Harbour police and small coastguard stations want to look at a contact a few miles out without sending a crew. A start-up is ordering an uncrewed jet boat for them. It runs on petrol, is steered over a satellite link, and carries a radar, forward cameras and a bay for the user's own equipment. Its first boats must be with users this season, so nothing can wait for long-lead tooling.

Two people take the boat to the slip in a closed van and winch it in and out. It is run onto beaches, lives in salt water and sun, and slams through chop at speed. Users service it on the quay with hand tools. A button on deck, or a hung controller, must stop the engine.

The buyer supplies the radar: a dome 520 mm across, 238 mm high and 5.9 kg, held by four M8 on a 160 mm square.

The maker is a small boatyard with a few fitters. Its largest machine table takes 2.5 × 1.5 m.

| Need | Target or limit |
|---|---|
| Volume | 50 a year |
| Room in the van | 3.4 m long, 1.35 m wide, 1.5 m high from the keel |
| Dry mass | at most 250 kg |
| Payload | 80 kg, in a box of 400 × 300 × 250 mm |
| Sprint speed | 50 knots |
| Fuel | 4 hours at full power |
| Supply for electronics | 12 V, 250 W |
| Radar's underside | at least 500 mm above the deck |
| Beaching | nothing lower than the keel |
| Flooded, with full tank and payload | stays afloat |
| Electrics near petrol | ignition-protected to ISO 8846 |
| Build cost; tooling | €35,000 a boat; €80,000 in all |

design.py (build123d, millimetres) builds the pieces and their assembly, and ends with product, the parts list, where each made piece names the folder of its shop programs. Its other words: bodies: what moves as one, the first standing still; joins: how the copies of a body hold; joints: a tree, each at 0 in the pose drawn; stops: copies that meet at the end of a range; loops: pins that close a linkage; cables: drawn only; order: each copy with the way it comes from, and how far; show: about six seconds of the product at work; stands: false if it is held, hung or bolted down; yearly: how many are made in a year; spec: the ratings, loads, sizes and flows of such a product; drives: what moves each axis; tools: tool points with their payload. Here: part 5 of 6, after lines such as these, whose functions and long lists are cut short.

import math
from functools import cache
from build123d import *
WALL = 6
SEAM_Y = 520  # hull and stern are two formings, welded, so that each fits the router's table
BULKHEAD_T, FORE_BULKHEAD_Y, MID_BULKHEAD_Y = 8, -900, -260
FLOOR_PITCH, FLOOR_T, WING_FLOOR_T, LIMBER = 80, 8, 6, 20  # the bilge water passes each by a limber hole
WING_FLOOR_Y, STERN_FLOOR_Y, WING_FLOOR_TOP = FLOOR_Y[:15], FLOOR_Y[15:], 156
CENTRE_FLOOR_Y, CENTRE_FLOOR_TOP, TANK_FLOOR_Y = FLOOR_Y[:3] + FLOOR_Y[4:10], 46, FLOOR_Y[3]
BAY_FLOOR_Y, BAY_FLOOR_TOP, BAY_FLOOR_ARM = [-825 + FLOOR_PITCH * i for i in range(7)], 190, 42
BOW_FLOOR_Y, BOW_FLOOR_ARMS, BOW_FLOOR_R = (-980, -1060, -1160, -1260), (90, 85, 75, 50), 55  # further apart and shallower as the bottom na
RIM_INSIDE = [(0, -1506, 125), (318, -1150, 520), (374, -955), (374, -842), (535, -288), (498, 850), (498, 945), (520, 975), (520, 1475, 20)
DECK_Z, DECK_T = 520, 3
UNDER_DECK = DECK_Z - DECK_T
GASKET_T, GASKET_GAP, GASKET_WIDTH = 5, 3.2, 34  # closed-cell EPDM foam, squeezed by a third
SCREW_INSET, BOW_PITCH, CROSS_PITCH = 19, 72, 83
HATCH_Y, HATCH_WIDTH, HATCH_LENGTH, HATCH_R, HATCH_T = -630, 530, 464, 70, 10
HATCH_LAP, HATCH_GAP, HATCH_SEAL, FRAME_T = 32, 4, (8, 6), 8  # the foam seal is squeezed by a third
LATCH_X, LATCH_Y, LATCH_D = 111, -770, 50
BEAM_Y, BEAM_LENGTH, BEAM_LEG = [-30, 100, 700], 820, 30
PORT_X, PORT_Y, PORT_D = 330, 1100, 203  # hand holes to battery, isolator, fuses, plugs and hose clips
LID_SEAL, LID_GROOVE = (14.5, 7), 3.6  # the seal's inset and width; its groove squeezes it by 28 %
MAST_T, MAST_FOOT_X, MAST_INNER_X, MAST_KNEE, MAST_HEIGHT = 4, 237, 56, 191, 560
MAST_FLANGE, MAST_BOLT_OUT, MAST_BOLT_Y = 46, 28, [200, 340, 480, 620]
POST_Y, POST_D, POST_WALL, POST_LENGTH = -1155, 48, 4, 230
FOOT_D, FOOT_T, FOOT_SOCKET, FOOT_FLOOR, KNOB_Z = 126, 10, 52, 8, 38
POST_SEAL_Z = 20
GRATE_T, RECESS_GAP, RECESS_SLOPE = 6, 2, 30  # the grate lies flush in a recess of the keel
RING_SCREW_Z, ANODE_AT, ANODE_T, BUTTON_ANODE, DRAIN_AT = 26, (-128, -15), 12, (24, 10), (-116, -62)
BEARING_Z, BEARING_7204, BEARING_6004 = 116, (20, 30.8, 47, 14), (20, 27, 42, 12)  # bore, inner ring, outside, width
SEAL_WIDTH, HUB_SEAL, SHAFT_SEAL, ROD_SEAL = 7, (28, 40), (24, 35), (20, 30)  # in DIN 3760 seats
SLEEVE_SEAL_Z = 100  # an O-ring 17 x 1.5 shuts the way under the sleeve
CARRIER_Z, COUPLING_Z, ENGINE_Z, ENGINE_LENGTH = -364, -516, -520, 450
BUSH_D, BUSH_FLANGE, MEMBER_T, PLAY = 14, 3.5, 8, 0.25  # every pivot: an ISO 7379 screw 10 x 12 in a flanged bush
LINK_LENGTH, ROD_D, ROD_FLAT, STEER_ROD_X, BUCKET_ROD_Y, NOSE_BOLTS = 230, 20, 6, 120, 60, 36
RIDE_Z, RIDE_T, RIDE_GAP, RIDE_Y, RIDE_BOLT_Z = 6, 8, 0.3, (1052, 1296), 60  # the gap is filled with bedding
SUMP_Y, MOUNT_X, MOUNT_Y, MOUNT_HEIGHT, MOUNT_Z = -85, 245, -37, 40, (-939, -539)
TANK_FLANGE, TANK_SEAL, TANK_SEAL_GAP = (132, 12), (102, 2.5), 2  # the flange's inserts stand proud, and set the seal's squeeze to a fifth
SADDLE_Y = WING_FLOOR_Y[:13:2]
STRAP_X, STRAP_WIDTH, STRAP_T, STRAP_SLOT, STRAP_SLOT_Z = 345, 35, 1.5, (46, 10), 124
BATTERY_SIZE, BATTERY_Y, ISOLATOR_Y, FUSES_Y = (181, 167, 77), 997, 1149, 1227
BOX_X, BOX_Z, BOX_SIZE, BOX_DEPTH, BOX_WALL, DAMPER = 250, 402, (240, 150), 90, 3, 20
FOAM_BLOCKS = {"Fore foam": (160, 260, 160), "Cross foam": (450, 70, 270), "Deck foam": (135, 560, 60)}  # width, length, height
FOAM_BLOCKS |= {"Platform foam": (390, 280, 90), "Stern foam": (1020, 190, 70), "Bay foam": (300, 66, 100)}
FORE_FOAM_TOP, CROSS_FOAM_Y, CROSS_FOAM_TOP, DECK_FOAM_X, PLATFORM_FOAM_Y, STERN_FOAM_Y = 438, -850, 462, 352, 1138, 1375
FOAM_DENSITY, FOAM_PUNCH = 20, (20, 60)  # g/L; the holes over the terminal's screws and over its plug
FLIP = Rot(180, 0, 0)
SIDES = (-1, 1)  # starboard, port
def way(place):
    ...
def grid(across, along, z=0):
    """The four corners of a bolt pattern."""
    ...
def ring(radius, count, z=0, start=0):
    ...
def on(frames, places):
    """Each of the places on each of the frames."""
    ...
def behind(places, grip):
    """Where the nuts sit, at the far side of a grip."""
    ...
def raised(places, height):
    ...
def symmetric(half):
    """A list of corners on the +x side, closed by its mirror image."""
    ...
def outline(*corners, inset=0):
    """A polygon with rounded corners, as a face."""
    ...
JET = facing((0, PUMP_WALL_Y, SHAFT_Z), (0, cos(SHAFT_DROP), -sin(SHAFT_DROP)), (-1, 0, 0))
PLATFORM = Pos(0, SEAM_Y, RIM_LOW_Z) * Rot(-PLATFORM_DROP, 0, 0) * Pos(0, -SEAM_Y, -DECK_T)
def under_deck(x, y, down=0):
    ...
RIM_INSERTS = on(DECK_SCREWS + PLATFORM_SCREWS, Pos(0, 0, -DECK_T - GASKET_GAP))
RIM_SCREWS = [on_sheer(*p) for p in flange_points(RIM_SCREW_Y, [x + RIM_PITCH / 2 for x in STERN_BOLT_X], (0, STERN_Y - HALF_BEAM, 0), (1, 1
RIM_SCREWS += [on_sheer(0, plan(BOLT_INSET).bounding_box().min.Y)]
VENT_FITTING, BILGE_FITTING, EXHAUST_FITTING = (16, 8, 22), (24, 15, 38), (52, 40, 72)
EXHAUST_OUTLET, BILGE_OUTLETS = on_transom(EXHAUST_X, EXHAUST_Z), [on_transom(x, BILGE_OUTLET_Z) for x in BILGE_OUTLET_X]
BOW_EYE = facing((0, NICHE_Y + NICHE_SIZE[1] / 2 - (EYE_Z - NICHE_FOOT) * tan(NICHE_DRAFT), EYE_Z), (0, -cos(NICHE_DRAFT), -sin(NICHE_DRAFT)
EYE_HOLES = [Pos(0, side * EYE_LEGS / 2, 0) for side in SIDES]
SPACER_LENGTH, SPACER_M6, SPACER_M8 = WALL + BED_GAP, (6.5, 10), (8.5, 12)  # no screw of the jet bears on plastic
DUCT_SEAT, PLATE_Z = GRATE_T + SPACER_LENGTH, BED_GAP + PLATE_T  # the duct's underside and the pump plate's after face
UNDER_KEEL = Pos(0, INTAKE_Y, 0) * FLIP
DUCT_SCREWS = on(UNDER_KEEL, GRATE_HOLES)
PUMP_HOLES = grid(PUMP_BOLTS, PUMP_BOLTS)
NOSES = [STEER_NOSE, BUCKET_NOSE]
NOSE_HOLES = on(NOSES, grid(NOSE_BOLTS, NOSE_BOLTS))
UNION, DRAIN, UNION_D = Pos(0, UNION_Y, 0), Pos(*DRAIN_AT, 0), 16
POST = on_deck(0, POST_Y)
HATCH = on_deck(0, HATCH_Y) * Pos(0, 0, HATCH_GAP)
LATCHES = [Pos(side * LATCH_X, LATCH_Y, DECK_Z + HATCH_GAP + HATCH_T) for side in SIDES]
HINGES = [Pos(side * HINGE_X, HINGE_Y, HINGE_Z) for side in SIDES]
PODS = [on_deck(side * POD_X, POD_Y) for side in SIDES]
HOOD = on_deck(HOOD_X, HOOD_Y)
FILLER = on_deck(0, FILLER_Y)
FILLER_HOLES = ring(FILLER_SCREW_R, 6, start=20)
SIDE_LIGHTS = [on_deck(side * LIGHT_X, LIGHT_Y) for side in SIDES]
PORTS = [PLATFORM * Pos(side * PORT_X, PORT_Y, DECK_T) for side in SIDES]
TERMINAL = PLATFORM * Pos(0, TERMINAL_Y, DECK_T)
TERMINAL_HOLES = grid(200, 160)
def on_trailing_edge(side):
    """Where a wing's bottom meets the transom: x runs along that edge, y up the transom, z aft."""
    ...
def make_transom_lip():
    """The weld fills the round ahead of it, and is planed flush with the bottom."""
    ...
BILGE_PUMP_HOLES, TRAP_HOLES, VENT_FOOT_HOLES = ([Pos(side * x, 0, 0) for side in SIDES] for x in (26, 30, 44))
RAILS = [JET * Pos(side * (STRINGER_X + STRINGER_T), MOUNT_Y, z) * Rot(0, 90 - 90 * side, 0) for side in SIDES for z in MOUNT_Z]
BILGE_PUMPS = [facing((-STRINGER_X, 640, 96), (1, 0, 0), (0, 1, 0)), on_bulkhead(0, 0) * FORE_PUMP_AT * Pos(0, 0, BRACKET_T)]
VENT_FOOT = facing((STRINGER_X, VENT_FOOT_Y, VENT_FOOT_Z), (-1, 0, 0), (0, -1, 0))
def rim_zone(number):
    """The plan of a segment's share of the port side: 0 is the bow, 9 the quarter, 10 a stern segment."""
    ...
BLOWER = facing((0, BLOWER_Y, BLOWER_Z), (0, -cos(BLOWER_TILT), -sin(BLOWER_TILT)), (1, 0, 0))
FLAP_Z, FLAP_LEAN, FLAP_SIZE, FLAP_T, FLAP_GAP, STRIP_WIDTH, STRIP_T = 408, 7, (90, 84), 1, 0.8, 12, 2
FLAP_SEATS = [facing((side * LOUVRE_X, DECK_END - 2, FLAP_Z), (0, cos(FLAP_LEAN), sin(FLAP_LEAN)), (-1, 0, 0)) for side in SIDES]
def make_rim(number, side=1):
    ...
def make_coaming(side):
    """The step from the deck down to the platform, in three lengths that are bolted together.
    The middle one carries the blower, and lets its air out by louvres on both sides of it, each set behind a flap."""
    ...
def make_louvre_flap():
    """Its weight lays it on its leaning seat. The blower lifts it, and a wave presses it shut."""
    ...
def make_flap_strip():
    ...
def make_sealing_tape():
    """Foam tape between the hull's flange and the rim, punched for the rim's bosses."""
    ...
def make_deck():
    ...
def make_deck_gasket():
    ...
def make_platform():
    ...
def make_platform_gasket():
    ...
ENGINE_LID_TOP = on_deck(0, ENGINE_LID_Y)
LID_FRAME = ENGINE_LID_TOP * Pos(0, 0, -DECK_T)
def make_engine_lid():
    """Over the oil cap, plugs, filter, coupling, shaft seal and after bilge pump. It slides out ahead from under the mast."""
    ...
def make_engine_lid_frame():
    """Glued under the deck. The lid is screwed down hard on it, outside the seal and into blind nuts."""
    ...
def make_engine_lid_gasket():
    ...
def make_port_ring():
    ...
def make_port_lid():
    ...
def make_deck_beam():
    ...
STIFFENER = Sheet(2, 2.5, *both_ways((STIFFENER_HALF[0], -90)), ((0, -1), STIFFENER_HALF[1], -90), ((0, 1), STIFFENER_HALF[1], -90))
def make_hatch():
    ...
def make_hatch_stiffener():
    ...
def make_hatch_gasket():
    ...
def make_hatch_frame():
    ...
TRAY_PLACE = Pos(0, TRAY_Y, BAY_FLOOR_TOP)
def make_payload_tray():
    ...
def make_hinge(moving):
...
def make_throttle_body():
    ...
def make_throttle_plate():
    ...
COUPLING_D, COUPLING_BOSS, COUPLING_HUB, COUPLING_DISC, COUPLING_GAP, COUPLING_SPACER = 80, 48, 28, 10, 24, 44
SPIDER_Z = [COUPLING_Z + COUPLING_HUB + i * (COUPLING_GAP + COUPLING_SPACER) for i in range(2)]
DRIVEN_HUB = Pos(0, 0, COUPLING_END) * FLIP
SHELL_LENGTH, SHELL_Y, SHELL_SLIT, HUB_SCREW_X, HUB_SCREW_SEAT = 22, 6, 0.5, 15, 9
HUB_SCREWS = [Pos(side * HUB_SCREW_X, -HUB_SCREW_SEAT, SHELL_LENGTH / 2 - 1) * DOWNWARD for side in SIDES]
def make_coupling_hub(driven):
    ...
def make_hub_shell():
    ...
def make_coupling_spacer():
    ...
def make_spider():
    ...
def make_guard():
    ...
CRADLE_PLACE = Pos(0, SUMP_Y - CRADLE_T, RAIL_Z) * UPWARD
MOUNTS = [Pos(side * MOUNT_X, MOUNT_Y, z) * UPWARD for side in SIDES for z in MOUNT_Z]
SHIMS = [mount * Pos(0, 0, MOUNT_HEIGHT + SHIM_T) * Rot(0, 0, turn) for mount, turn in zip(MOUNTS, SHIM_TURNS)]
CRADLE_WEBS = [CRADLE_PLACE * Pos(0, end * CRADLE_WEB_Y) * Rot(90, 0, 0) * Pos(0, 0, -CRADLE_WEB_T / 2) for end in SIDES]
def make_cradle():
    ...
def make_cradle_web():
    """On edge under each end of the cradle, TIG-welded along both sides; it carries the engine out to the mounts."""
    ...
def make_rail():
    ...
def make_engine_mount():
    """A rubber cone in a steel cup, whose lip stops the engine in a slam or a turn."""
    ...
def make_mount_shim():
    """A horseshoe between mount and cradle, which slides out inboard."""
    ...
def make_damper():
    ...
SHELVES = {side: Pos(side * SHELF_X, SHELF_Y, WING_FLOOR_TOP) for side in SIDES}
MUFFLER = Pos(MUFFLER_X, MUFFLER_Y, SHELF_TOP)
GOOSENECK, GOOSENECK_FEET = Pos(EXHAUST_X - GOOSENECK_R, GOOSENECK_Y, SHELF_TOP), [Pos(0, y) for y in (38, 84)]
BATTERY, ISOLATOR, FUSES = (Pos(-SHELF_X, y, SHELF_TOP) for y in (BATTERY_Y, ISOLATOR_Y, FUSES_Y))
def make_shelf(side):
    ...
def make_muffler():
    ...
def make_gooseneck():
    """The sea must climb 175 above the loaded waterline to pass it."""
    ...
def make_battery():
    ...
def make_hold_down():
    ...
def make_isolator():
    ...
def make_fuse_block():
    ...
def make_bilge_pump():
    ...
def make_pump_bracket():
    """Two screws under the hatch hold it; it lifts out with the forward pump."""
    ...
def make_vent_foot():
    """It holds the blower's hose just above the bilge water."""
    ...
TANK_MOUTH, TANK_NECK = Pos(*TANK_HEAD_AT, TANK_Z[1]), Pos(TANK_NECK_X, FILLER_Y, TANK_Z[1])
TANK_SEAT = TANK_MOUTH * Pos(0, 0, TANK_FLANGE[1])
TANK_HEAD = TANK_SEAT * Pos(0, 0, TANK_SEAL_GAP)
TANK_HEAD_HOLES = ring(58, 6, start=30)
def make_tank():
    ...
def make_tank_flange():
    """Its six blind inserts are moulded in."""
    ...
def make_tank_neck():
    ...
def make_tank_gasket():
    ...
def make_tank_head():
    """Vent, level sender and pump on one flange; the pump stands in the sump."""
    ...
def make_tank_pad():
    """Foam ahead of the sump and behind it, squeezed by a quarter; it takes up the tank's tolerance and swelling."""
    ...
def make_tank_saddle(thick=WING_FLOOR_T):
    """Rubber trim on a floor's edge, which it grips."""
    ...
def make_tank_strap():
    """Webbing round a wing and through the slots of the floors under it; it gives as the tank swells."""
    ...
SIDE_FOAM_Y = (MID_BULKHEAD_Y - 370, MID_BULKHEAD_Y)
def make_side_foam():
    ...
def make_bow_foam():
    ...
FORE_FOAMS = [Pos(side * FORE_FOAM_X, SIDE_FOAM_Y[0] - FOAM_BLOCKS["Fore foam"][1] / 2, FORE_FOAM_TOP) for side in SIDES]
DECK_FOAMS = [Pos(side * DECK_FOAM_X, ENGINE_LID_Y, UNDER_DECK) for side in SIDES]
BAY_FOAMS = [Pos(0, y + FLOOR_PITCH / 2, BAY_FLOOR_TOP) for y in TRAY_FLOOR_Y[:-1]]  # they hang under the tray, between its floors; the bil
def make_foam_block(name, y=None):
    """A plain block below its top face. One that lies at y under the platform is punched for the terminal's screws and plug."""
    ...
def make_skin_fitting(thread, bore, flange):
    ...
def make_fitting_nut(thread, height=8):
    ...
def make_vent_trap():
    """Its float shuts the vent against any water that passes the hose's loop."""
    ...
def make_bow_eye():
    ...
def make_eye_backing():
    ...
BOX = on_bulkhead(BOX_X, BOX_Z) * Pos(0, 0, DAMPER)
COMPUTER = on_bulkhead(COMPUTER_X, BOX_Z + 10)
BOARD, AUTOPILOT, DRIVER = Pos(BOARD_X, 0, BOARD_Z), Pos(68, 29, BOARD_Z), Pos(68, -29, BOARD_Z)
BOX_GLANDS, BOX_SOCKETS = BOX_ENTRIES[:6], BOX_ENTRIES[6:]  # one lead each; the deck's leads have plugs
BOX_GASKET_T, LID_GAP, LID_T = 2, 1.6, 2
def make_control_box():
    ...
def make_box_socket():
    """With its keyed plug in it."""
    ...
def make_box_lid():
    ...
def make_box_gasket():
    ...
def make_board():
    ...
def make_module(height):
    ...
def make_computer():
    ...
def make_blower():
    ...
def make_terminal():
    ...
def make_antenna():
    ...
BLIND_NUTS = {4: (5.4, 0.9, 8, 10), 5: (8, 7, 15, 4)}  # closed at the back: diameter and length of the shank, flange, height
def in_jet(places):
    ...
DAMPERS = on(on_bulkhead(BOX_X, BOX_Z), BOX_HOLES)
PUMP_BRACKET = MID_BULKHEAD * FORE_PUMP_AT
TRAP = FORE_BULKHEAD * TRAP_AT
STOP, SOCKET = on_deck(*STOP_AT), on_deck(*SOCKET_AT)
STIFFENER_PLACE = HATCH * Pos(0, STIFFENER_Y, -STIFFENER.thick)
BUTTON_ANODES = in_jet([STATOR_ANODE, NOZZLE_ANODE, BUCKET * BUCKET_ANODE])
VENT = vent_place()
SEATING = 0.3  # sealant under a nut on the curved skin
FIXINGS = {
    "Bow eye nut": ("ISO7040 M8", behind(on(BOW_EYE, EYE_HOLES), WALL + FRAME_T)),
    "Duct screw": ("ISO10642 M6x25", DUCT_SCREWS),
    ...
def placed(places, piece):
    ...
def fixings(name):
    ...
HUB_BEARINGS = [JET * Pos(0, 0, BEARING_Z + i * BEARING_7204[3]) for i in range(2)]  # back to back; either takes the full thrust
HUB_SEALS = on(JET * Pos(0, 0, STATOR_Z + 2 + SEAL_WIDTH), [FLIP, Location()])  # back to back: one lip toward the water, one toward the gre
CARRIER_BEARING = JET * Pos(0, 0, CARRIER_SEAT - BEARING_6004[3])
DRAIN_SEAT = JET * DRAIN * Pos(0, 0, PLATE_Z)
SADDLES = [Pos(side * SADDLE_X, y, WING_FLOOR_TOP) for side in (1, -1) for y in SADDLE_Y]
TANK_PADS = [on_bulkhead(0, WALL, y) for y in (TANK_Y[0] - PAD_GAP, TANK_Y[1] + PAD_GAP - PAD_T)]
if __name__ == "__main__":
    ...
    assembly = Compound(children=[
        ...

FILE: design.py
        *placed([on_trailing_edge(side) for side in SIDES], make_transom_lip()),  # Transom lip
        Pos(0, FORE_BULKHEAD_Y) * make_bow_foam(),  # Bow foam-1
        *placed([Pos(0, sum(SIDE_FOAM_Y) / 2) * Rot(0, 0, turn) for turn in (0, 180)], make_side_foam()),  # Side foam
        *placed(FORE_FOAMS, make_foam_block("Fore foam")),  # Fore foam
        Pos(0, CROSS_FOAM_Y, CROSS_FOAM_TOP) * make_foam_block("Cross foam"),  # Cross foam-1
        *placed(BAY_FOAMS, make_foam_block("Bay foam")),  # Bay foam
        *placed(DECK_FOAMS, make_foam_block("Deck foam")),  # Deck foam
        PLATFORM * Pos(0, PLATFORM_FOAM_Y) * make_foam_block("Platform foam", PLATFORM_FOAM_Y),  # Platform foam-1
        PLATFORM * Pos(0, STERN_FOAM_Y) * make_foam_block("Stern foam", STERN_FOAM_Y),  # Stern foam-1
        BOW_EYE * make_bow_eye(),  # Bow eye-1
        BOW_EYE * Pos(0, 0, -WALL - FRAME_T) * make_eye_backing(),  # Eye backing-1
        VENT * make_skin_fitting(*VENT_FITTING),  # Vent fitting-1
        behind([VENT], WALL + SEATING)[0] * make_fitting_nut(VENT_FITTING[0]),  # Vent nut-1
        EXHAUST_OUTLET * make_skin_fitting(*EXHAUST_FITTING),  # Exhaust fitting-1
        behind([EXHAUST_OUTLET], WALL)[0] * make_fitting_nut(EXHAUST_FITTING[0]),  # Exhaust nut-1
        *placed(BILGE_OUTLETS, make_skin_fitting(*BILGE_FITTING)),  # Bilge fitting
        DRAIN_SEAT * make_drain_socket(),  # Drain socket-1
        DRAIN_SEAT * make_drain_plug(),  # Drain plug-1
        *placed(behind([*BILGE_OUTLETS, JET * DRAIN], WALL), make_fitting_nut(BILGE_FITTING[0])),  # Fitting nut
        # Rim
        Location() * make_sealing_tape(),  # Sealing tape-1
        Location() * make_rim(0),  # Rim bow-1
        Location() * make_rim(1),  # Port rim 1-1
        Location() * make_rim(2),  # Port rim 2-1
        Location() * make_rim(3),  # Port rim 3-1
        Location() * make_rim(4),  # Port rim 4-1
        Location() * make_rim(5),  # Port rim 5-1
        Location() * make_rim(6),  # Port rim 6-1
        Location() * make_rim(7),  # Port rim 7-1
        Location() * make_rim(8),  # Port rim 8-1
        Location() * make_rim(9),  # Port rim 9-1
        Location() * make_rim(10),  # Port rim 10-1
        Location() * make_rim(1, -1),  # Starboard rim 1-1
        Location() * make_rim(2, -1),  # Starboard rim 2-1
        Location() * make_rim(3, -1),  # Starboard rim 3-1
        Location() * make_rim(4, -1),  # Starboard rim 4-1
        Location() * make_rim(5, -1),  # Starboard rim 5-1
        Location() * make_rim(6, -1),  # Starboard rim 6-1
        Location() * make_rim(7, -1),  # Starboard rim 7-1
        Location() * make_rim(8, -1),  # Starboard rim 8-1
        Location() * make_rim(9, -1),  # Starboard rim 9-1
        Location() * make_rim(10, -1),  # Starboard rim 10-1
        Location() * make_coaming(1),  # Port coaming-1
        Location() * make_coaming(0),  # Middle coaming-1
        Location() * make_coaming(-1),  # Starboard coaming-1
        *placed(FLAP_SEATS, make_louvre_flap()),  # Louvre flap
        *placed(raised(FLAP_SEATS, FLAP_GAP), make_flap_strip()),  # Flap strip
        # Deck
        Pos(0, 0, UNDER_DECK) * make_deck(),  # Deck-1
        Pos(0, 0, UNDER_DECK - GASKET_T) * make_deck_gasket(),  # Deck gasket-1
        PLATFORM * make_platform(),  # Platform-1
        PLATFORM * Pos(0, 0, -GASKET_T) * make_platform_gasket(),  # Platform gasket-1
        *placed([under_deck(0, y + BEAM_LEG) for y in BEAM_Y], make_deck_beam()),  # Deck beam
        Pos(0, HATCH_Y, UNDER_DECK - FRAME_T) * make_hatch_frame(),  # Hatch frame-1
        LID_FRAME * make_engine_lid_frame(),  # Engine lid frame-1
        LID_FRAME * Pos(0, 0, -LID_GROOVE) * make_engine_lid_gasket(),  # Engine lid gasket-1
        ENGINE_LID_TOP * make_engine_lid(),  # Engine lid-1
        TRAY_PLACE * make_payload_tray(),  # Payload tray-1
        HATCH * make_hatch(),  # Hatch-1
        STIFFENER_PLACE * make_hatch_stiffener(),  # Hatch stiffener-1
        HATCH * Pos(0, 0, -HATCH_GAP) * make_hatch_gasket(),  # Hatch gasket-1
        *placed(HINGES, make_hinge(False)),  # Fixed leaf
        *placed(HINGES, make_hinge(True)),  # Moving leaf
        *placed(LATCHES, make_latch_body()),  # Latch body
        *placed(behind(LATCHES, HATCH_T + STIFFENER.thick), make_fitting_nut(LATCH_D, 6)),  # Latch nut
        *placed(LATCHES, make_latch_handle()),  # Latch handle
        *placed(LATCHES, make_latch_cam()),  # Latch cam
        *placed(PODS, make_pod()),  # Pod
        *placed(PODS, make_antenna()),  # Antenna
        HOOD * make_hood(),  # Hood-1
        HOOD * make_air_duct(),  # Air duct-1
        FILLER * make_filler(),  # Filler-1
        FILLER * make_filler_cap(),  # Filler cap-1
        FILLER * FILLER_OUTLET * make_fill_hose(),  # Fill hose-1
        *placed(on(FILLER * FILLER_OUTLET, FILL_CLIPS), make_hose_clip()),  # Hose clip
        *placed(SIDE_LIGHTS, make_side_light()),  # Side light
        STOP * make_deck_stop(),  # Stop button-1
        SOCKET * make_service_socket(),  # Service socket-1
        *placed(PORTS, make_port_ring()),  # Port ring
        *placed(PORTS, make_port_lid()),  # Port lid
        TERMINAL * make_terminal(),  # Satellite terminal-1
        # Mast and camera
        Pos(MAST_FOOT_X, 0, DECK_Z) * make_mast_side(1),  # Port mast side-1
        Pos(-MAST_FOOT_X, 0, DECK_Z) * make_mast_side(-1),  # Starboard mast side-1
        FRONT * make_mast_front(),  # Mast front-1
        *placed([under_deck(side * (MAST_FOOT_X + MAST_BOLT_OUT), sum(MAST_BOLT_Y) / 4) for side in SIDES], make_mast_backing()),  # Mast backing
        RADOME * make_radome_base(),  # Radome base-1
        RADOME * make_radome_cover(),  # Radome cover-1
        RADOME * make_radar_antenna(),  # Radar antenna-1
        FLAG * make_flag(),  # Flag-1
        LAMP * make_lamp(),  # Lamp-1
        LAMP * make_lamp_lens(),  # Lamp lens-1
        POST * make_camera_foot(),  # Camera foot-1
        POST * Pos(0, 0, POST_SEAL_Z) * make_o_ring(47),  # Post O-ring-1
        POST * Pos(0, 0, -2 * DECK_T) * make_foot_backing(),  # Foot backing-1
        POST * KNOB * Pos(0, 0, POST_D / 2) * make_knob(),  # Knob-1
        POST * Pos(0, 0, FOOT_FLOOR) * make_camera_post(),  # Camera post-1
        COLLAR * make_camera_collar(),  # Camera collar-1
        CAMERA * make_camera_housing(),  # Camera housing-1
        CAMERA * Pos(0, 0, FACE_GAP - 1) * make_camera_gasket(),  # Camera gasket-1
        CAMERA * Pos(0, 0, FACE_GAP) * make_camera_face(),  # Camera face-1
        *placed(raised(on(CAMERA, LENSES), FACE_GAP), make_camera()),  # Camera
        # Waterjet
        JET * make_intake_duct(),  # Intake duct-1
        Pos(0, 0, GRATE_T + WALL) * make_intake_gasket(),  # Intake gasket-1
        UNDER_KEEL * make_grate(),  # Grate-1
        *placed(GRATE_BARS, make_grate_bar()),  # Grate bar
        JET * make_pump_plate(),  # Pump plate-1
        JET * make_pump_gasket(),  # Pump gasket-1
        JET * ANODE * make_anode(),  # Anode-1
        *placed(BUTTON_ANODES, make_anode(*BUTTON_ANODE)),  # Button anode
        *placed(behind(raised(DUCT_SCREWS, -GRATE_T), 0) + raised(in_jet(NOSE_HOLES), -WALL), make_spacer(*SPACER_M6)),  # Small spacer
        *placed(raised(in_jet(PUMP_HOLES), -WALL), make_spacer(*SPACER_M8)),  # Large spacer
        JET * make_impeller_housing(),  # Impeller housing-1
        JET * make_wear_ring(),  # Wear ring-1
        JET * make_impeller(),  # Impeller-1
        JET * make_stator(),  # Stator-1
        JET * make_tail_cone(),  # Tail cone-1
        JET * Pos(0, 0, O_RING_Z) * make_o_ring(42),  # O-ring-1
        JET * make_venturi(),  # Venturi-1
        JET * make_steering_nozzle(),  # Steering nozzle-1
        *placed(in_jet(ring(0, 2, YOKE_Z)), make_yoke()),  # Yoke
        JET * BUCKET * make_bucket(),  # Bucket-1
        *placed(in_jet([STEER_LINK, BUCKET_LINK]), make_link()),  # Link
        *placed(in_jet(raised(PIVOTS, PLAY)), make_bush()),  # Bush
        *placed(in_jet(PIVOTS), make_shoulder_screw()),  # Shoulder screw
        *placed(in_jet(ACTUATORS), make_actuator_case()),  # Actuator
        *placed(in_jet([STEER_ROD, BUCKET_ROD]), make_actuator_rod()),  # Actuator rod
        *placed(in_jet(raised(NOSES, PLATE_Z - SEAL_WIDTH)), make_lip_seal(*ROD_SEAL)),  # Rod seal
        JET * make_shaft(),  # Shaft-1
        JET * KEYSEAT * make_key(),  # Key-1
        JET * make_sleeve(),  # Sleeve-1
        JET * make_seal_sleeve(),  # Seal sleeve-1
        JET * Pos(0, 0, SLEEVE_SEAL_Z) * make_o_ring(17, 1.5),  # Shaft O-ring-1
        *placed(HUB_SEALS, make_lip_seal(*HUB_SEAL)),  # Hub seal
        *placed(HUB_BEARINGS, make_inner_ring(*BEARING_7204)),  # Hub inner ring
        *placed(HUB_BEARINGS, make_outer_ring(*BEARING_7204)),  # Hub outer ring
        JET * make_seal_carrier(),  # Seal carrier-1
        *placed([JET * Pos(0, 0, SEAL_SEAT - i * SEAL_WIDTH) for i in (1, 2)], make_lip_seal(*SHAFT_SEAL)),  # Shaft seal
        CARRIER_BEARING * make_inner_ring(*BEARING_6004),  # Carrier inner ring-1
        CARRIER_BEARING * make_outer_ring(*BEARING_6004),  # Carrier outer ring-1
        JET * Pos(0, 0, sum(CARRIER_GROOVE[1:]) / 2) * make_o_ring(29),  # Carrier O-ring-1
        JET * UNION * Pos(0, 0, PLATE_Z) * make_union(),  # Water union-1
        JET * TAPPING * make_elbow(),  # Water elbow-1
        Pos(0, 0, RIDE_Z) * make_ride_plate(),  # Ride plate-1
        # Engine
        JET * make_engine(),  # Engine-1
        JET * make_crankshaft(),  # Crankshaft-1
        JET * RISER * make_riser(),  # Riser-1
        JET * THROTTLE * make_throttle_body(),  # Throttle body-1

        JET * THROTTLE * make_throttle_plate(),  # Throttle plate-1
        JET * Pos(0, 0, COUPLING_Z) * make_coupling_hub(False),  # Driving hub-1
        *placed([JET * Pos(0, 0, z) for z in SPIDER_Z], make_spider()),  # Spider
        JET * Pos(0, 0, SPIDER_Z[0] + COUPLING_GAP) * make_coupling_spacer(),  # Coupling spacer-1
        JET * DRIVEN_HUB * make_coupling_hub(True),  # Driven hub-1
        JET * DRIVEN_HUB * make_hub_shell(),  # Hub shell-1
        JET * Pos(0, GUARD_Y, ENGINE_Z) * UPWARD * make_guard(),  # Guard-1
        JET * CRADLE_PLACE * make_cradle(),  # Cradle-1
        *placed(in_jet(CRADLE_WEBS), make_cradle_web()),  # Cradle web
        *placed(in_jet(MOUNTS), make_engine_mount()),  # Engine mount
        *placed(in_jet(SHIMS), make_mount_shim()),  # Mount shim
        *placed(RAILS, make_rail()),  # Rail
        SHELVES[1] * make_shelf(1),  # Port shelf-1
        SHELVES[-1] * make_shelf(-1),  # Starboard shelf-1
        MUFFLER * make_muffler(),  # Muffler-1
        GOOSENECK * make_gooseneck(),  # Gooseneck-1
        *placed(BILGE_PUMPS, make_bilge_pump()),  # Bilge pump
        PUMP_BRACKET * make_pump_bracket(),  # Pump bracket-1
        VENT_FOOT * make_vent_foot(),  # Vent foot-1
        # Fuel, power and electronics
        Location() * make_tank(),  # Tank-1
        TANK_MOUTH * make_tank_flange(),  # Tank flange-1
        TANK_NECK * make_tank_neck(),  # Tank neck-1
        TANK_SEAT * make_tank_gasket(),  # Tank gasket-1
        TANK_HEAD * make_tank_head(),  # Tank head-1
        *placed(TANK_PADS, make_tank_pad()),  # Tank pad
        *placed(SADDLES, make_tank_saddle()),  # Tank saddle
        Pos(0, CENTRE_FLOOR_Y[1], CENTRE_FLOOR_TOP) * make_tank_saddle(FLOOR_T),  # Sump saddle-1
        *placed([Pos(side * STRAP_X, 0) for side in SIDES], make_tank_strap()),  # Tank strap
        TRAP * make_vent_trap(),  # Vent trap-1
        BATTERY * make_battery(),  # Battery-1
        BATTERY * Pos(0, 0, BATTERY_SIZE[2]) * Rot(0, 0, 90) * make_hold_down(),  # Hold-down-1
        ISOLATOR * make_isolator(),  # Isolator-1
        FUSES * make_fuse_block(),  # Fuse block-1
        *placed(DAMPERS, make_damper()),  # Damper
        BOX * make_control_box(),  # Control box-1
        *placed(on(BOX, BOX_SOCKETS), make_box_socket()),  # Box socket
        BOX * Pos(0, 0, BOX_DEPTH + LID_GAP - BOX_GASKET_T) * make_box_gasket(),  # Box gasket-1
        BOX * Pos(0, 0, BOX_DEPTH + LID_GAP) * make_box_lid(),  # Box lid-1
        BOX * BOARD * make_board(),  # Control board-1
        BOX * AUTOPILOT * make_module(18),  # Autopilot-1
        BOX * DRIVER * make_module(16),  # Motor driver-1
        COMPUTER * make_computer(),  # Computer-1
        BLOWER * make_blower(),  # Blower-1
        # Fasteners
        *fixings("Bow eye nut"),  # Bow eye nut
        *fixings("Duct screw"),  # Duct screw
        *fixings("Actuator screw"),  # Actuator screw
        *fixings("Pump bolt"),  # Pump bolt
        *fixings("Ring screw"),  # Ring screw
        *fixings("Carrier screw"),  # Carrier screw
        *fixings("Carrier bolt"),  # Carrier bolt
        *fixings("Anode screw"),  # Anode screw
        *fixings("Button anode screw"),  # Button anode screw
        *fixings("Shaft washer"),  # Shaft washer
        *fixings("Shaft nut"),  # Shaft nut
        *fixings("Union nut"),  # Union nut
        *fixings("Cone screw"),  # Cone screw
        *fixings("Yoke nut"),  # Yoke nut
        *fixings("Ride plate nut"),  # Ride plate nut
        *fixings("Ride plate washer"),  # Ride plate washer
        *fixings("Ride plate bolt"),  # Ride plate bolt
        *fixings("Rail bolt"),  # Rail bolt
        *fixings("Rail washer"),  # Rail washer
        *fixings("Rail nut"),  # Rail nut
        *fixings("Lower mount nut"),  # Lower mount nut
        *fixings("Upper mount nut"),  # Upper mount nut
        *fixings("Engine bolt"),  # Engine bolt
        *fixings("Throttle screw"),  # Throttle screw
        *fixings("Riser bolt"),  # Riser bolt
        *fixings("Guard screw"),  # Guard screw
        *fixings("Hub screw"),  # Hub screw
        *fixings("Shelf screw"),  # Shelf screw
        *fixings("Shelf clinch nut"),  # Shelf clinch nut
        *fixings("Hold-down screw"),  # Hold-down screw
        *fixings("Foot screw"),  # Foot screw
        *fixings("Bilge pump screw"),  # Bilge pump screw
        *fixings("Vent foot insert"),  # Vent foot insert
        *fixings("Tank head screw"),  # Tank head screw
        *fixings("Foam screw"),  # Foam screw
        *fixings("Bulkhead nut"),  # Bulkhead nut
        *fixings("Bulkhead screw"),  # Bulkhead screw
        *fixings("Bracket screw"),  # Bracket screw
        *fixings("Trap screw"),  # Trap screw
        *fixings("Damper washer"),  # Damper washer
        *fixings("Damper bolt"),  # Damper bolt
        *fixings("Damper screw"),  # Damper screw
        *fixings("Board insert"),  # Board insert
        *fixings("Board screw"),  # Board screw
        *fixings("Lid insert"),  # Lid insert
        *fixings("Lid screw"),  # Lid screw
        *fixings("Box gland"),  # Box gland
        *fixings("Box gland nut"),  # Box gland nut
        *fixings("Rim insert"),  # Rim insert
        *fixings("Rim bolt"),  # Rim bolt
        *fixings("Flange insert"),  # Flange insert
        *fixings("Flange screw"),  # Flange screw
        *fixings("Rim washer"),  # Rim washer
        *fixings("Rim nut"),  # Rim nut
        *fixings("Ledge insert"),  # Ledge insert
        *fixings("Ledge screw"),  # Ledge screw
        *fixings("Coaming screw"),  # Coaming screw
        *fixings("Coaming nut"),  # Coaming nut
        *fixings("Blower insert"),  # Blower insert
        *fixings("Blower screw"),  # Blower screw
        *fixings("Flap insert"),  # Flap insert
        *fixings("Flap screw"),  # Flap screw
        *fixings("Deck screw"),  # Deck screw
        *fixings("Platform screw"),  # Platform screw
        *fixings("Terminal screw"),  # Terminal screw
        *fixings("Tray screw"),  # Tray screw
        *fixings("Stiffener screw"),  # Stiffener screw
        *fixings("Hinge screw"),  # Hinge screw
        *fixings("Engine lid nut"),  # Engine lid nut
        *fixings("Engine lid screw"),  # Engine lid screw
        *fixings("Hatch screw"),  # Hatch screw
        *fixings("Hatch washer"),  # Hatch washer
        *fixings("Hatch nut"),  # Hatch nut
        *fixings("Cam screw"),  # Cam screw
        *fixings("Pod insert"),  # Pod insert
        *fixings("Pod screw"),  # Pod screw
        *fixings("Hood insert"),  # Hood insert
        *fixings("Hood screw"),  # Hood screw
        *fixings("Filler screw"),  # Filler screw
        *fixings("Bond screw"),  # Bond screw
        *fixings("Deck gland"),  # Deck gland
        *fixings("Stem nut"),  # Stem nut
        *fixings("Port screw"),  # Port screw
        *fixings("Port nut"),  # Port nut
        *fixings("Flag screw"),  # Flag screw
        *fixings("Flag washer"),  # Flag washer
        *fixings("Flag nut"),  # Flag nut
        *fixings("Mast screw"),  # Mast screw
        *fixings("Front screw"),  # Front screw
        *fixings("Front nut"),  # Front nut
        *fixings("Lamp screw"),  # Lamp screw
        *fixings("Radome bolt"),  # Radome bolt
        *fixings("Foot insert"),  # Foot insert
        *fixings("Camera foot screw"),  # Camera foot screw
        *fixings("Collar screw"),  # Collar screw
        *fixings("Housing insert"),  # Housing insert
        *fixings("Housing screw"),  # Housing screw
        *fixings("Face insert"),  # Face insert
        *fixings("Face screw"),  # Face screw
    ])


# ================================================================ Product

RIM_NAMES = [f"{hand} rim {number}" for hand in ("Port", "Starboard") for number in range(1, 11)]
COAMINGS = ["Port coaming", "Middle coaming", "Starboard coaming"]
BOW_FLOORS = [f"Bow floor {number}" for number in range(1, len(BOW_FLOOR_Y) + 1)]
BAY_FLOORS = [f"Bay floor {number}" for number in range(1, len(BAY_FLOOR_Y) + 1)]
SHEET, BAR, CAST, STAINLESS = "aluminium 5052-H32", "aluminium 6061-T6", "aluminium A356", "stainless steel 316"
RIM_GREY, DECK_GREY, LIGHT_GREY, BLACK = "#a9b2ba paint", "#8d9094 paint", "#b4b6b8 plastic", "#1b1c1e plastic"
UP, DOWN, AFT, AHEAD, PORT, STARBOARD = (0, 0, 1), (0, 0, -1), (0, 1, 0), (0, -1, 0), (1, 0, 0), (-1, 0, 0)


def made(material, finish, *names):
    return {name: {"folder": name.lower().replace(" ", "_").replace("-", "_"), "material": material, "finish": finish or material} for name in names}


def bought(what, material, finish, grams, *threads):
    return {"bought": what, "material": material, "finish": finish or material, "grams": grams, **({"threads": [t for group in threads for t in group]} if threads else {})}


def point(place):
    return [round(v, 3) for v in place.position]


def heading(place):
    return [round(v, 6) for v in way(place)]


def thread(male, d, pitch, start, end, places=(Location(),)):
    return [{"male": male, "d": d, "pitch": pitch, "from": point(p * Pos(0, 0, start)), "to": point(p * Pos(0, 0, end))} for p in places]


def copies(name, numbers=None):
    return [f"{name}-{i}" for i in (numbers or range(1, len(FIXINGS[name][1]) + 1))]


def put(what, direction=UP, travel=700, **more):
    """A step of the order; a name without a number is the piece's only copy."""
    names = [n if n[0] == "@" or n.rsplit("-", 1)[-1].isdigit() else f"{n}-1" for n in ([what] if isinstance(what, str) else what)]
    return {"put": names, **(more or {"from": heading(direction) if isinstance(direction, Location) else list(direction), "travel": travel})}


def fit(*names, numbers=None, slack=14, then=None):
    """The steps that drive in fasteners, one for each direction; then is the way by which they reach their holes."""
    steps = []
    for name in names:
        size, places = FIXINGS[name]
        travel, ways = slack + (float(size.split("x")[1]) if "x" in size else 6), {}
        for i in numbers or range(1, len(places) + 1):
            ways.setdefault(tuple(heading(places[i - 1])), []).append(f"{name}-{i}")
        steps += [put(group, path=moves((direction, travel), (then, 600))) if then else put(group, direction, travel) for direction, group in ways.items()]
    return steps


def group(name, *steps):
    return {"group": name, "steps": [s for step in steps for s in (step if isinstance(step, list) else [step])]}


def moves(*legs):
    """A path out of a place: each leg a direction, or a place for its z, and a length."""
    return [[round(v, 3) for v in (way(d) if isinstance(d, Location) else Vector(d)) * length] for d, length in legs]


def anode(number):
    return [put(f"Button anode-{number}", BUTTON_ANODES[number - 1], 20), *fit("Button anode screw", numbers=[number])]


def hinge(name, moving, place, limits=None, base="hull", **more):
    return {"name": name, "type": "hinge", "on": base, "moves": moving, "at": point(place), "axis": heading(place), **({"range": limits} if limits else {}), **more}


STEM = thread(True, 16, 1.5, 0, -16)
ENGINE, ACTUATOR = "inboard petrol motor 899 cc 45 kW with starter, generator 12 V 420 W and controller", "sealed ball-screw actuator 12 V 15 A 1600 N (22 A, 2400 N peak) 60 mm/s, stroke 150, with holding brake, potentiometer and end switches"
RADAR, LAMP_BAR = "radome radar 12 V 25 W with antenna motor", "LED lamp bar 12 V 18 W"
HINGE_UNIT, LATCH_UNIT, THROTTLE_UNIT = "torque hinge 5 N m, stainless", "flush quarter-turn compression latch with adjustable grip, for an 8 mm key", "throttle body 46 mm with servo motor 12 V 2 A and flame arrester"
PORT_UNIT, THRUST_BEARING = "screw-in deck plate 8 inch with O-ring", "angular-contact ball bearing 7204 B, 20 x 47 x 14, ground for pairing"
COUPLING = "double-cardanic jaw coupling size 38 with two 92 Shore A spiders, 190 N m, balanced, one hub M20 x 1.5, one half-shell clamping hub 20 with flats"
FORWARD = JET * FLIP

PIECES = {
    **made("HDPE", BLACK, "Hull", "Stern", "Fore bulkhead", "Mid bulkhead", "Port stringer", "Starboard stringer", "Transom lip", "Pump wall", "Bay side", "Bay roof"),
    **made("HDPE", BLACK, *BOW_FLOORS, *BAY_FLOORS, "Tank floor", "Centre floor", "Wing floor", "Stern floor"),
    **made("HDPE", LIGHT_GREY, "Hatch"),
    **made("HDPE", "#e6e2d3 plastic", "Tank"),
    **made("foam", "#e8dfae foam", "Bow foam", "Side foam"),
    **made("foam", "black foam", "Tank pad", "Hatch gasket", "Platform gasket", "Engine lid gasket"),
    **made("rubber EPDM", "black rubber", "Camera gasket", "Box gasket", "Louvre flap"),
    **made("rubber NBR", "black rubber", "Intake gasket", "Pump gasket", "Tank gasket"),
    **made("PA12", RIM_GREY, "Rim bow", *RIM_NAMES, *COAMINGS, "Pod", "Hood", "Camera foot", "Camera housing"),
    **made("PA12", "#55585c plastic", "Air duct", "Vent foot"),
    **made("PA12", "#55585c paint", "Control box"),
    **made(SHEET, DECK_GREY, "Deck", "Platform", "Engine lid"),
    **made(SHEET, "#b9bcc0 paint", "Port mast side", "Starboard mast side", "Mast front"),
    **made(SHEET, RIM_GREY, "Camera face"),
    **made(SHEET, None, "Hatch frame", "Hatch stiffener", "Mount shim", "Payload tray", "Mast backing", "Foot backing", "Eye backing", "Guard", "Cradle", "Port shelf", "Starboard shelf", "Box lid"),
    **made(SHEET, None, "Engine lid frame", "Pump bracket", "Flap strip", "Cradle web"),
    **made(SHEET, "#141516 paint", "Hold-down"),
    **made(SHEET, "anodised aluminium", "Grate", "Grate bar", "Ride plate", "Yoke"),
    **made(BAR, None, "Deck beam", "Rail"),
    **made(BAR, "#141516 paint", "Camera post", "Camera collar"),
    **made(BAR, "anodised aluminium", "Pump plate", "Impeller housing", "Tail cone", "Link", "Seal carrier"),
    **made(CAST, "#2b2d30 paint", "Intake duct", "Stator", "Venturi", "Steering nozzle", "Bucket"),  # bare at their joints and threads, which bond them to the anodes
    **made(STAINLESS, None, "Impeller", "Shaft", "Small spacer", "Large spacer"),
    **made(STAINLESS, "chrome", "Sleeve", "Seal sleeve"),
    **made("acetal (POM)", "white plastic", "Wear ring", "Bush"),
    **made("FR4", "green", "Control board"),
    **{name: {"bought": size, **({} if size.split()[0] in ("INSERT", "GLAND") else {"material": STAINLESS, "finish": "stainless steel"})} for name, (size, _) in FIXINGS.items()},
    **dict.fromkeys(("Box gland nut", "Stem nut"), {"bought": "ISO4035 M16x1.5", "material": "PA6", "finish": BLACK}),
    "Rim washer": bought("ISO 7094 wide washer for M5, 18 x 2", STAINLESS, "stainless steel", 3.7),
    **dict.fromkeys(("Deck screw", "Platform screw"), bought("button-head shoulder screw 6 x 6.2, M5 x 7", STAINLESS, "stainless steel", 3.6, thread(True, 5, 0.8, -DECK_T - GASKET_GAP, -DECK_T - GASKET_GAP - 7))),
    "Engine lid nut": bought("blind self-clinching nut M4", STAINLESS, "stainless steel", 2, thread(False, 4, 0.7, -BLIND_NUTS[4][1], BLIND_NUTS[4][3] - 1)),
    "Bulkhead nut": bought("blind knurled flange insert M5 for plastics", STAINLESS, "stainless steel", 4, thread(False, 5, 0.8, -BLIND_NUTS[5][1], BLIND_NUTS[5][3] - 1)),
    "Sealing tape": bought("closed-cell EPDM foam tape 30 x 5, cut to length", "foam", "black foam", 165),
    "Deck gasket": bought("closed-cell EPDM foam tape 31 x 5, cut to length", "foam", "black foam", 135),
    **{name: bought("closed-cell EPP buoyancy block {} x {} x {}, {} g/L".format(*size, FOAM_DENSITY), "foam", "black foam", math.ceil(math.prod(size) * FOAM_DENSITY / 1e6)) for name, size in FOAM_BLOCKS.items()},
    "Bow eye": bought("U-bolt M8 with collars", STAINLESS, None, 55, thread(True, 8, 1.25, 0, -24, EYE_HOLES)),
    "Vent fitting": bought("tank vent M16 x 1.5 with flame screen, for 13 hose", STAINLESS, None, 45, thread(True, VENT_FITTING[0], 1.5, 0, -24)),
    "Vent nut": bought("flange nut M16 x 1.5", "PA6", BLACK, 4, thread(False, VENT_FITTING[0], 1.5, 0, 8)),
    "Exhaust fitting": bought("exhaust skin fitting for 45 hose with non-return flap", STAINLESS, None, 290, thread(True, EXHAUST_FITTING[0], 2, 0, -24)),
    "Exhaust nut": bought("flange nut M52 x 2", STAINLESS, None, 55, thread(False, EXHAUST_FITTING[0], 2, 0, 8)),
    "Bilge fitting": bought("skin fitting for 19 hose with non-return valve", "PA6", BLACK, 15, thread(True, BILGE_FITTING[0], 2, 0, -24)),
    "Drain socket": bought("drain socket M24 x 2, tapped M16 x 1.5", "PA6-GF30", BLACK, 16, thread(True, BILGE_FITTING[0], 2, 0, -UNION_THREAD), thread(False, 16, 1.5, 4, -10)),
    "Drain plug": bought("captive drain plug M16 x 1.5 with O-ring", "PA6-GF30", BLACK, 7, thread(True, 16, 1.5, 4, -8)),
    "Fitting nut": bought("flange nut M24 x 2", "PA6", BLACK, 4, thread(False, BILGE_FITTING[0], 2, 0, 8)),
    "Fixed leaf": bought(HINGE_UNIT, STAINLESS, None, 55),
    "Moving leaf": bought(HINGE_UNIT, STAINLESS, None, 55),
    "Latch body": bought(LATCH_UNIT, "PA6-GF30", BLACK, 45, thread(True, LATCH_D, 1.5, -HATCH_T + 2, CAM_TOP + 1)),
    "Latch handle": bought(LATCH_UNIT, STAINLESS, BLACK, 50, thread(False, 6, 1, CAM_TOP - 5, CAM_TOP + 8)),
    "Latch nut": bought("flange nut M50 x 1.5", "PA6-GF30", BLACK, 6, thread(False, LATCH_D, 1.5, 0, 6)),
    "Latch cam": bought("latch cam 70, square 8", STAINLESS, None, 48),
    "Antenna": bought("positioning antenna 5 V 0.2 W on an M16 stem", "ASA", "white plastic", 90, STEM),
    "Filler": bought("deck fuel filler for 38 hose, with bonding terminal", BAR, BLACK, 320, thread(True, 64, 2, 2, 8), thread(False, 5, 0.8, -3, -11, FILLER_HOLES), thread(False, 5, 0.8, 0, -10, [BOND_STUD])),
    "Fill hose": bought("fuel fill hose 38, ISO 7840 A2, cut to length", "rubber NBR", "black rubber", 140),
    "Hose clip": bought("worm-drive hose clip 32 to 50 x 12", STAINLESS, None, 20),
    "Filler cap": bought("fuel cap M64 x 2", "PA6-GF30", BLACK, 120, thread(False, 64, 2, 2.5, 9)),
    "Side light": bought("LED navigation light 12 V 1 W", "PC", BLACK, 50, STEM),
    "Stop button": bought("sealed latching stop button 12 V 3 A, normally closed", "PA6", BLACK, 25, STEM),
    "Service socket": bought("sealed Ethernet socket with cap", "PA6", BLACK, 25, STEM),
    "Flag": bought("ensign with two eyelets", "fabric", "#b3242c fabric", 30),
    "Port ring": bought(PORT_UNIT, "ASA", LIGHT_GREY, 170, thread(False, PORT_D, 4, 5, -12)),
    "Port lid": bought(PORT_UNIT, "ASA", LIGHT_GREY, 280, thread(True, PORT_D, 4, 5, -6)),
    "Satellite terminal": bought("flat satellite terminal 12 V 40 W", "PC", "white plastic", 1100, thread(False, 5, 0.8, 0, 12, TERMINAL_HOLES)),
    "Radome base": bought(RADAR, "ASA", "#a9aeb2 plastic", 3200, thread(False, 8, 1.25, 0, 18, RADOME_HOLES)),
    "Radome cover": bought(RADAR, "ASA", "white plastic", 1500),
    "Radar antenna": bought(RADAR, BAR, None, 1200),
    "Lamp": bought(LAMP_BAR, "aluminium A380", "#c4c7ca paint", 380, thread(False, 5, 0.8, 0, -12, [LAMP.inverse() * FRONT * Pos(*p) for p in LAMP_HOLES])),
    "Lamp lens": bought(LAMP_BAR, "PC", "clear", 17),
    "Knob": bought("knurled thumb screw M5", STAINLESS, BLACK, 14, thread(True, 5, 0.8, 0, 11)),
    "Camera": bought("sealed Ethernet camera 12 V 3 W", BAR, BLACK, 95),
    "O-ring": {"bought": "ORING 42x2.5", "material": "rubber NBR"},
    "Post O-ring": {"bought": "ORING 47x2.5", "material": "rubber EPDM"},
    "Shaft O-ring": {"bought": "ORING 17x1.5", "material": "rubber NBR"},
    "Carrier O-ring": {"bought": "ORING 29x2.5", "material": "rubber NBR"},
    "Anode": bought("disc anode 50 x 12", "zinc", None, 160),
    "Button anode": bought("disc anode 24 x 10", "zinc", None, 29),
    "Shoulder screw": bought("ISO 7379 shoulder screw 10 x 12, M8", STAINLESS, None, 22, thread(True, 8, 1.25, 0, -13)),
    "Actuator": bought(ACTUATOR, BAR, "#3a3d42 paint", 1700, thread(False, 6, 1, 0, -15, grid(NOSE_BOLTS, NOSE_BOLTS))),
    "Actuator rod": bought(ACTUATOR, STAINLESS, None, 300, thread(False, 8, 1.25, ROD_FLAT, -9, [UPWARD])),
    "Rod seal": bought("wiper seal 20 x 30 x 7", "rubber NBR", "black rubber", 4),
    "Hub seal": bought("pressure shaft seal with PTFE lip 28 x 40 x 7, 10 bar, 30 m/s", "rubber FKM", "black rubber", 12),
    "Shaft seal": bought("pressure shaft seal with PTFE lip 24 x 35 x 7, 10 bar, 30 m/s", "rubber FKM", "black rubber", 9),
    "Key": bought("DIN 6885 A key 6 x 6 x 40", STAINLESS, None, 11),
    "Hub inner ring": bought(THRUST_BEARING, "bearing steel 100Cr6", "steel", 45),
    "Hub outer ring": bought(THRUST_BEARING, "bearing steel 100Cr6", "steel", 65),
    **dict.fromkeys(("Carrier inner ring", "Carrier outer ring"), {"bought": "BEARING 6004", "material": "stainless steel 420"}),  # sealed on both sides
    "Water union": bought("bulkhead hose union M16 x 1.5 for 13 hose", STAINLESS, None, 60, thread(True, UNION_D, 1.5, 0, -UNION_THREAD)),
    "Water elbow": bought("swivel hose elbow M16 x 1.5 with screen, for 13 hose", STAINLESS, None, 85, thread(True, UNION_D, 1.5, 0, -15)),
    "Engine": bought(ENGINE, CAST, "#4a4d52 paint", 43000, thread(False, 10, 1.5, 0, -24, ENGINE_FEET), thread(False, 8, 1.25, 0, -16, on(RISER, RISER_HOLES)), thread(False, 6, 1, 0, -14, GUARD_HOLES + on(THROTTLE, THROTTLE_HOLES))),
    "Crankshaft": bought(ENGINE, "alloy steel 42CrMo4", None, 800, thread(True, 20, 1.5, COUPLING_Z, COUPLING_Z + 28)),
    "Throttle body": bought(THROTTLE_UNIT, "aluminium A380", None, 620),
    "Throttle plate": bought(THROTTLE_UNIT, "brass C260", None, 45),
    "Driving hub": bought(COUPLING, "steel C45", "zinc steel", 780, thread(False, 20, 1.5, 0, COUPLING_HUB)),
    "Spider": bought(COUPLING, "TPU", "#c8321e plastic", 50),
    "Coupling spacer": bought(COUPLING, BAR, "anodised aluminium", 520),
    "Driven hub": bought(COUPLING, "steel C45", "zinc steel", 680),
    "Hub shell": bought(COUPLING, "steel C45", "zinc steel", 100, thread(False, 6, 1, -HUB_SCREW_SEAT - SHELL_Y, -HUB_SCREW_SEAT - 18, HUB_SCREWS)),
    "Engine mount": bought("marine engine mount 54 x 40, M10, snubbed at 0.8 mm", "rubber NR", "black rubber", 230, thread(True, 10, 1.5, 0, -22), thread(True, 10, 1.5, MOUNT_HEIGHT, MOUNT_HEIGHT + 20)),
    "Damper": bought("rubber bobbin 20 x 20, M5 female", "rubber NR", "black rubber", 15, thread(False, 5, 0.8, 0, 8), thread(False, 5, 0.8, DAMPER, DAMPER - 8)),
    "Muffler": bought("water-lock muffler 5 L for 45 hose", SHEET, None, 2200),
    "Riser": bought("water-jacketed exhaust riser with injection, for 45 hose", CAST, "#4a4d52 paint", 850),
    "Gooseneck": bought("exhaust gooseneck for 45 hose", "PP", BLACK, 420),
    "Bilge pump": bought("sealed automatic bilge pump 12 V 3 A, 30 L/min", "ABS", "#c8321e plastic", 380, thread(False, 5, 0.8, 0, 11, BILGE_PUMP_HOLES)),
    "Tank flange": bought("spin-weld sender flange with six moulded-in M5 inserts", "HDPE", "#e6e2d3 plastic", 150, thread(False, 5, 0.8, 0, -10, raised(TANK_HEAD_HOLES, TANK_FLANGE[1] + TANK_SEAL_GAP))),
    "Tank neck": bought("spin-weld filler elbow for 38 hose", "HDPE", "#e6e2d3 plastic", 75),
    "Tank saddle": bought("clip-on edge trim for 6 mm, cut to length", "rubber EPDM", "black rubber", 18),
    "Sump saddle": bought("clip-on edge trim for 8 mm, cut to length", "rubber EPDM", "black rubber", 20),
    "Tank strap": bought("endless ratchet strap 35 mm, 20 kN", "fabric", "black fabric", 560),
    "Vent trap": bought("tank vent water trap with float valve, for 13 hose", "acetal (POM)", BLACK, 90, thread(False, 5, 0.8, 0, 11, TRAP_HOLES)),
    "Box socket": bought("sealed socket M16 with keyed plug", "PA6", BLACK, 16, thread(True, 16, 1.5, 0, -11)),
    "Tank head": bought("fuel module 12 V 5 A with pump, sender and a vent for 13 hose", "acetal (POM)", BLACK, 620),
    "Battery": bought("sealed AGM battery 12 V 18 Ah", "ABS", BLACK, 5600),
    "Isolator": bought("ignition-protected battery isolator 12 V 300 A with a 150 A main fuse and an always-live 10 A fuse", "PA6-GF30", "#c8321e plastic", 420),
    "Fuse block": bought("sealed blade fuse block 12 V 100 A with minus bar", "PA6-GF30", BLACK, 240),
    "Autopilot": bought("autopilot 5 V 3 W with inertial sensor and dual positioning receiver", "ABS", "#d9731a plastic", 70),
    "Motor driver": bought("two-channel motor driver 12 V 2 x 25 A with brake outputs", BAR, "#202124 paint", 85),
    "Computer": bought("sealed fanless computer 12 V 40 W with Ethernet switch and a fuse in each powered port, on wall-mounting ears", BAR, "#202124 paint", 1560),
    "Blower": bought("ignition-protected bilge blower 12 V 3 A", "PP", "white plastic", 350),
}

BODIES = {
    "hull": ["Hull-1"],
    "rotor": [f"{name}-1" for name in ("Shaft", "Crankshaft", "Driving hub", "Coupling spacer", "Driven hub", "Hub shell", "Key", "Impeller", "Sleeve", "Seal sleeve", "Shaft O-ring", "Shaft washer", "Shaft nut", "Carrier inner ring")] + copies("Hub inner ring", (1, 2)) + copies("Spider", (1, 2)) + copies("Hub screw"),
    "nozzle": ["Steering nozzle-1", "Bush-1", "Bush-2", "Shoulder screw-5", "Button anode-2", "Button anode screw-2"],
    "steering link": ["Link-1", "Bush-5", "Bush-6"],
    "steering rod": ["Actuator rod-1", "Shoulder screw-6"],
    "bucket": ["Bucket-1", "Bush-3", "Bush-4", "Shoulder screw-7", "Button anode-3", "Button anode screw-3"],
    "bucket link": ["Link-2", "Bush-7", "Bush-8"],
    "bucket rod": ["Actuator rod-2", "Shoulder screw-8"],
    "throttle plate": ["Throttle plate-1"],
    "antenna": ["Radar antenna-1"],
    "hatch": ["Hatch-1", "Hatch stiffener-1", *copies("Stiffener screw"), *copies("Hatch screw"), *copies("Hatch washer"), *copies("Hatch nut"), *[f"{name}-{i}" for name in ("Moving leaf", "Latch body", "Latch nut") for i in (1, 2)]],
    **{f"latch {i}": [f"Latch handle-{i}", f"Latch cam-{i}", f"Cam screw-{i}"] for i in (1, 2)},
}


def joined(how, piece, *others):
    return [[other, piece, how] for other in others]


def holders(places):
    """The segment of rim or coaming in which each place lies."""
    zones = {"Rim bow": rim_zone(0), **{name: [(x * (1 if i < 10 else -1), y) for x, y in rim_zone(i % 10 + 1)] for i, name in enumerate(RIM_NAMES)}}
    zones, inside = {name: outline(*zone) for name, zone in zones.items()}, outline(*symmetric(RIM_INSIDE))
    names = []
    for x, y, _ in (p.position for p in places):
        coaming = COAMINGS[(x < 2 * CROSS_PITCH) + (x < -2 * CROSS_PITCH)]
        names.append(coaming if inside.is_inside((x, y, 0)) else next(name for name, zone in zones.items() if zone.is_inside((x, y, 0))))
    return names


FLANGE_HOLDERS = holders(RIM_SCREWS)


def pressed_into(insert, names):
    return [[f"{insert}-{i}", f"{name}-1", "press"] for i, name in enumerate(names, 1)]


def rim_segment(name):
    """The steps that set a segment on the hull, with its inserts for the screws from below."""
    numbers = [i for i, holder in enumerate(FLANGE_HOLDERS, 1) if holder == name]
    return [group(name.lower(), put(f"{name}-1"), fit("Flange insert", numbers=numbers)), put(f"@{name.lower()}", UP, 300)]


def numbered(name, places):
    return copies(name, range(1, len(places) + 1))


WING_FLOORS, CENTRE_FLOORS, STERN_FLOORS = numbered("Wing floor", 2 * WING_FLOOR_Y), numbered("Centre floor", CENTRE_FLOOR_Y), numbered("Stern floor", 2 * STERN_FLOOR_Y)
FLOORS = list(zip(WING_FLOORS + CENTRE_FLOORS + STERN_FLOORS, 2 * WING_FLOOR_Y + CENTRE_FLOOR_Y + 2 * STERN_FLOOR_Y))
FLOORS += [(f"{name}-1", y) for name, y in zip([*BOW_FLOORS, *BAY_FLOORS, "Tank floor"], [*BOW_FLOOR_Y, *BAY_FLOOR_Y, TANK_FLOOR_Y])]
SADDLE_FLOORS = [name for name, y in zip(WING_FLOORS, 2 * WING_FLOOR_Y) if y in SADDLE_Y]

JOINS = [
    *joined("weld", "Hull-1", "Stern-1", "Fore bulkhead-1", "Mid bulkhead-1", "Port stringer-1", "Starboard stringer-1"),
    *joined("weld", "Stern-1", "Port stringer-1", "Starboard stringer-1", "Transom lip-1", "Transom lip-2"),
    *joined("weld", "Hull-1", *[name for name, y in FLOORS if y <= SEAM_Y]),
    *joined("weld", "Stern-1", *[name for name, y in FLOORS if y >= SEAM_Y]),
    *joined("weld", "Stern-1", "Pump wall-1", "Bay side-1", "Bay side-2", "Bay roof-1"),
    *joined("weld", "Pump wall-1", "Bay side-1", "Bay side-2", "Bay roof-1"),
    *joined("weld", "Bay side-1", "Bay roof-1", *STERN_FLOORS[len(STERN_FLOOR_Y) + 1 :]),
    *joined("weld", "Bay side-2", "Bay roof-1", *STERN_FLOORS[1 : len(STERN_FLOOR_Y)]),
    *joined("weld", "Port stringer-1", "Mid bulkhead-1", "Tank floor-1", *CENTRE_FLOORS, *WING_FLOORS[: len(WING_FLOOR_Y)]),
    *joined("weld", "Starboard stringer-1", "Mid bulkhead-1", "Tank floor-1", *CENTRE_FLOORS, *WING_FLOORS[len(WING_FLOOR_Y) :]),
    *joined("weld", "Tank-1", "Tank flange-1", "Tank neck-1"),
    *joined("weld", "Grate-1", *numbered("Grate bar", GRATE_BARS)),
    *joined("weld", "Cradle-1", *numbered("Cradle web", CRADLE_WEBS)),
    *joined("glue", "Deck-1", "Deck gasket-1", "Hatch gasket-1", "Hatch frame-1", "Engine lid frame-1", *copies("Deck beam", (1, 2, 3))),
    *joined("glue", "Platform-1", "Platform gasket-1"),
    # The buoyancy blocks are primed and set in elastic polyurethane glue
    *joined("glue", "Platform-1", "Platform foam-1", "Stern foam-1"),
    *joined("glue", "Deck-1", *numbered("Deck foam", DECK_FOAMS)),
    *joined("glue", "Fore foam-1", "Side foam-2", "Cross foam-1"),
    *joined("glue", "Fore foam-2", "Side foam-1", "Cross foam-1"),
    *joined("glue", "Payload tray-1", *numbered("Bay foam", BAY_FOAMS)),
    *joined("glue", "Engine lid frame-1", "Engine lid gasket-1"),
    *joined("glue", "Shaft-1", "Seal sleeve-1"),
    *joined("glue", "Lamp-1", "Lamp lens-1"),
    *joined("glue", "Camera face-1", "Camera-1", "Camera-2"),
    *[[saddle, floor, "clamp"] for saddle, floor in zip(numbered("Tank saddle", SADDLES), SADDLE_FLOORS)],
    *joined("clamp", CENTRE_FLOORS[1], "Sump saddle-1"),
    *joined("clamp", "Shaft-1", "Driven hub-1", "Hub shell-1"),
    *joined("tie", "Tank-1", "Tank strap-1", "Tank strap-2"),
    *joined("press", "Fill hose-1", "Filler-1", "Tank neck-1"),
    *joined("clamp", "Fill hose-1", *numbered("Hose clip", FILL_CLIPS)),
    *joined("rests", "Hull-1", "Tank pad-1", "Tank pad-2"),
    # The knurled inserts are melted into the nylon
    *pressed_into("Rim insert", holders(RIM_INSERTS)),
    *pressed_into("Flange insert", FLANGE_HOLDERS),
    *joined("press", "Starboard rim 7-1", "Ledge insert-1"),
    *joined("press", "Port rim 7-1", "Ledge insert-2"),
    *joined("press", "Middle coaming-1", *copies("Blower insert"), *copies("Flap insert")),
    *joined("press", "Vent foot-1", *copies("Vent foot insert")),
    *joined("press", "Control box-1", *copies("Board insert"), *copies("Lid insert")),
    *joined("press", "Pod-1", *copies("Pod insert")[:4]),
    *joined("press", "Pod-2", *copies("Pod insert")[4:]),
    *joined("press", "Hood-1", *copies("Hood insert")),
    *joined("press", "Camera foot-1", *copies("Foot insert")),
    *joined("press", "Camera housing-1", *copies("Housing insert"), *copies("Face insert")),
    *joined("press", "Mast front-1", *copies("Front nut")),
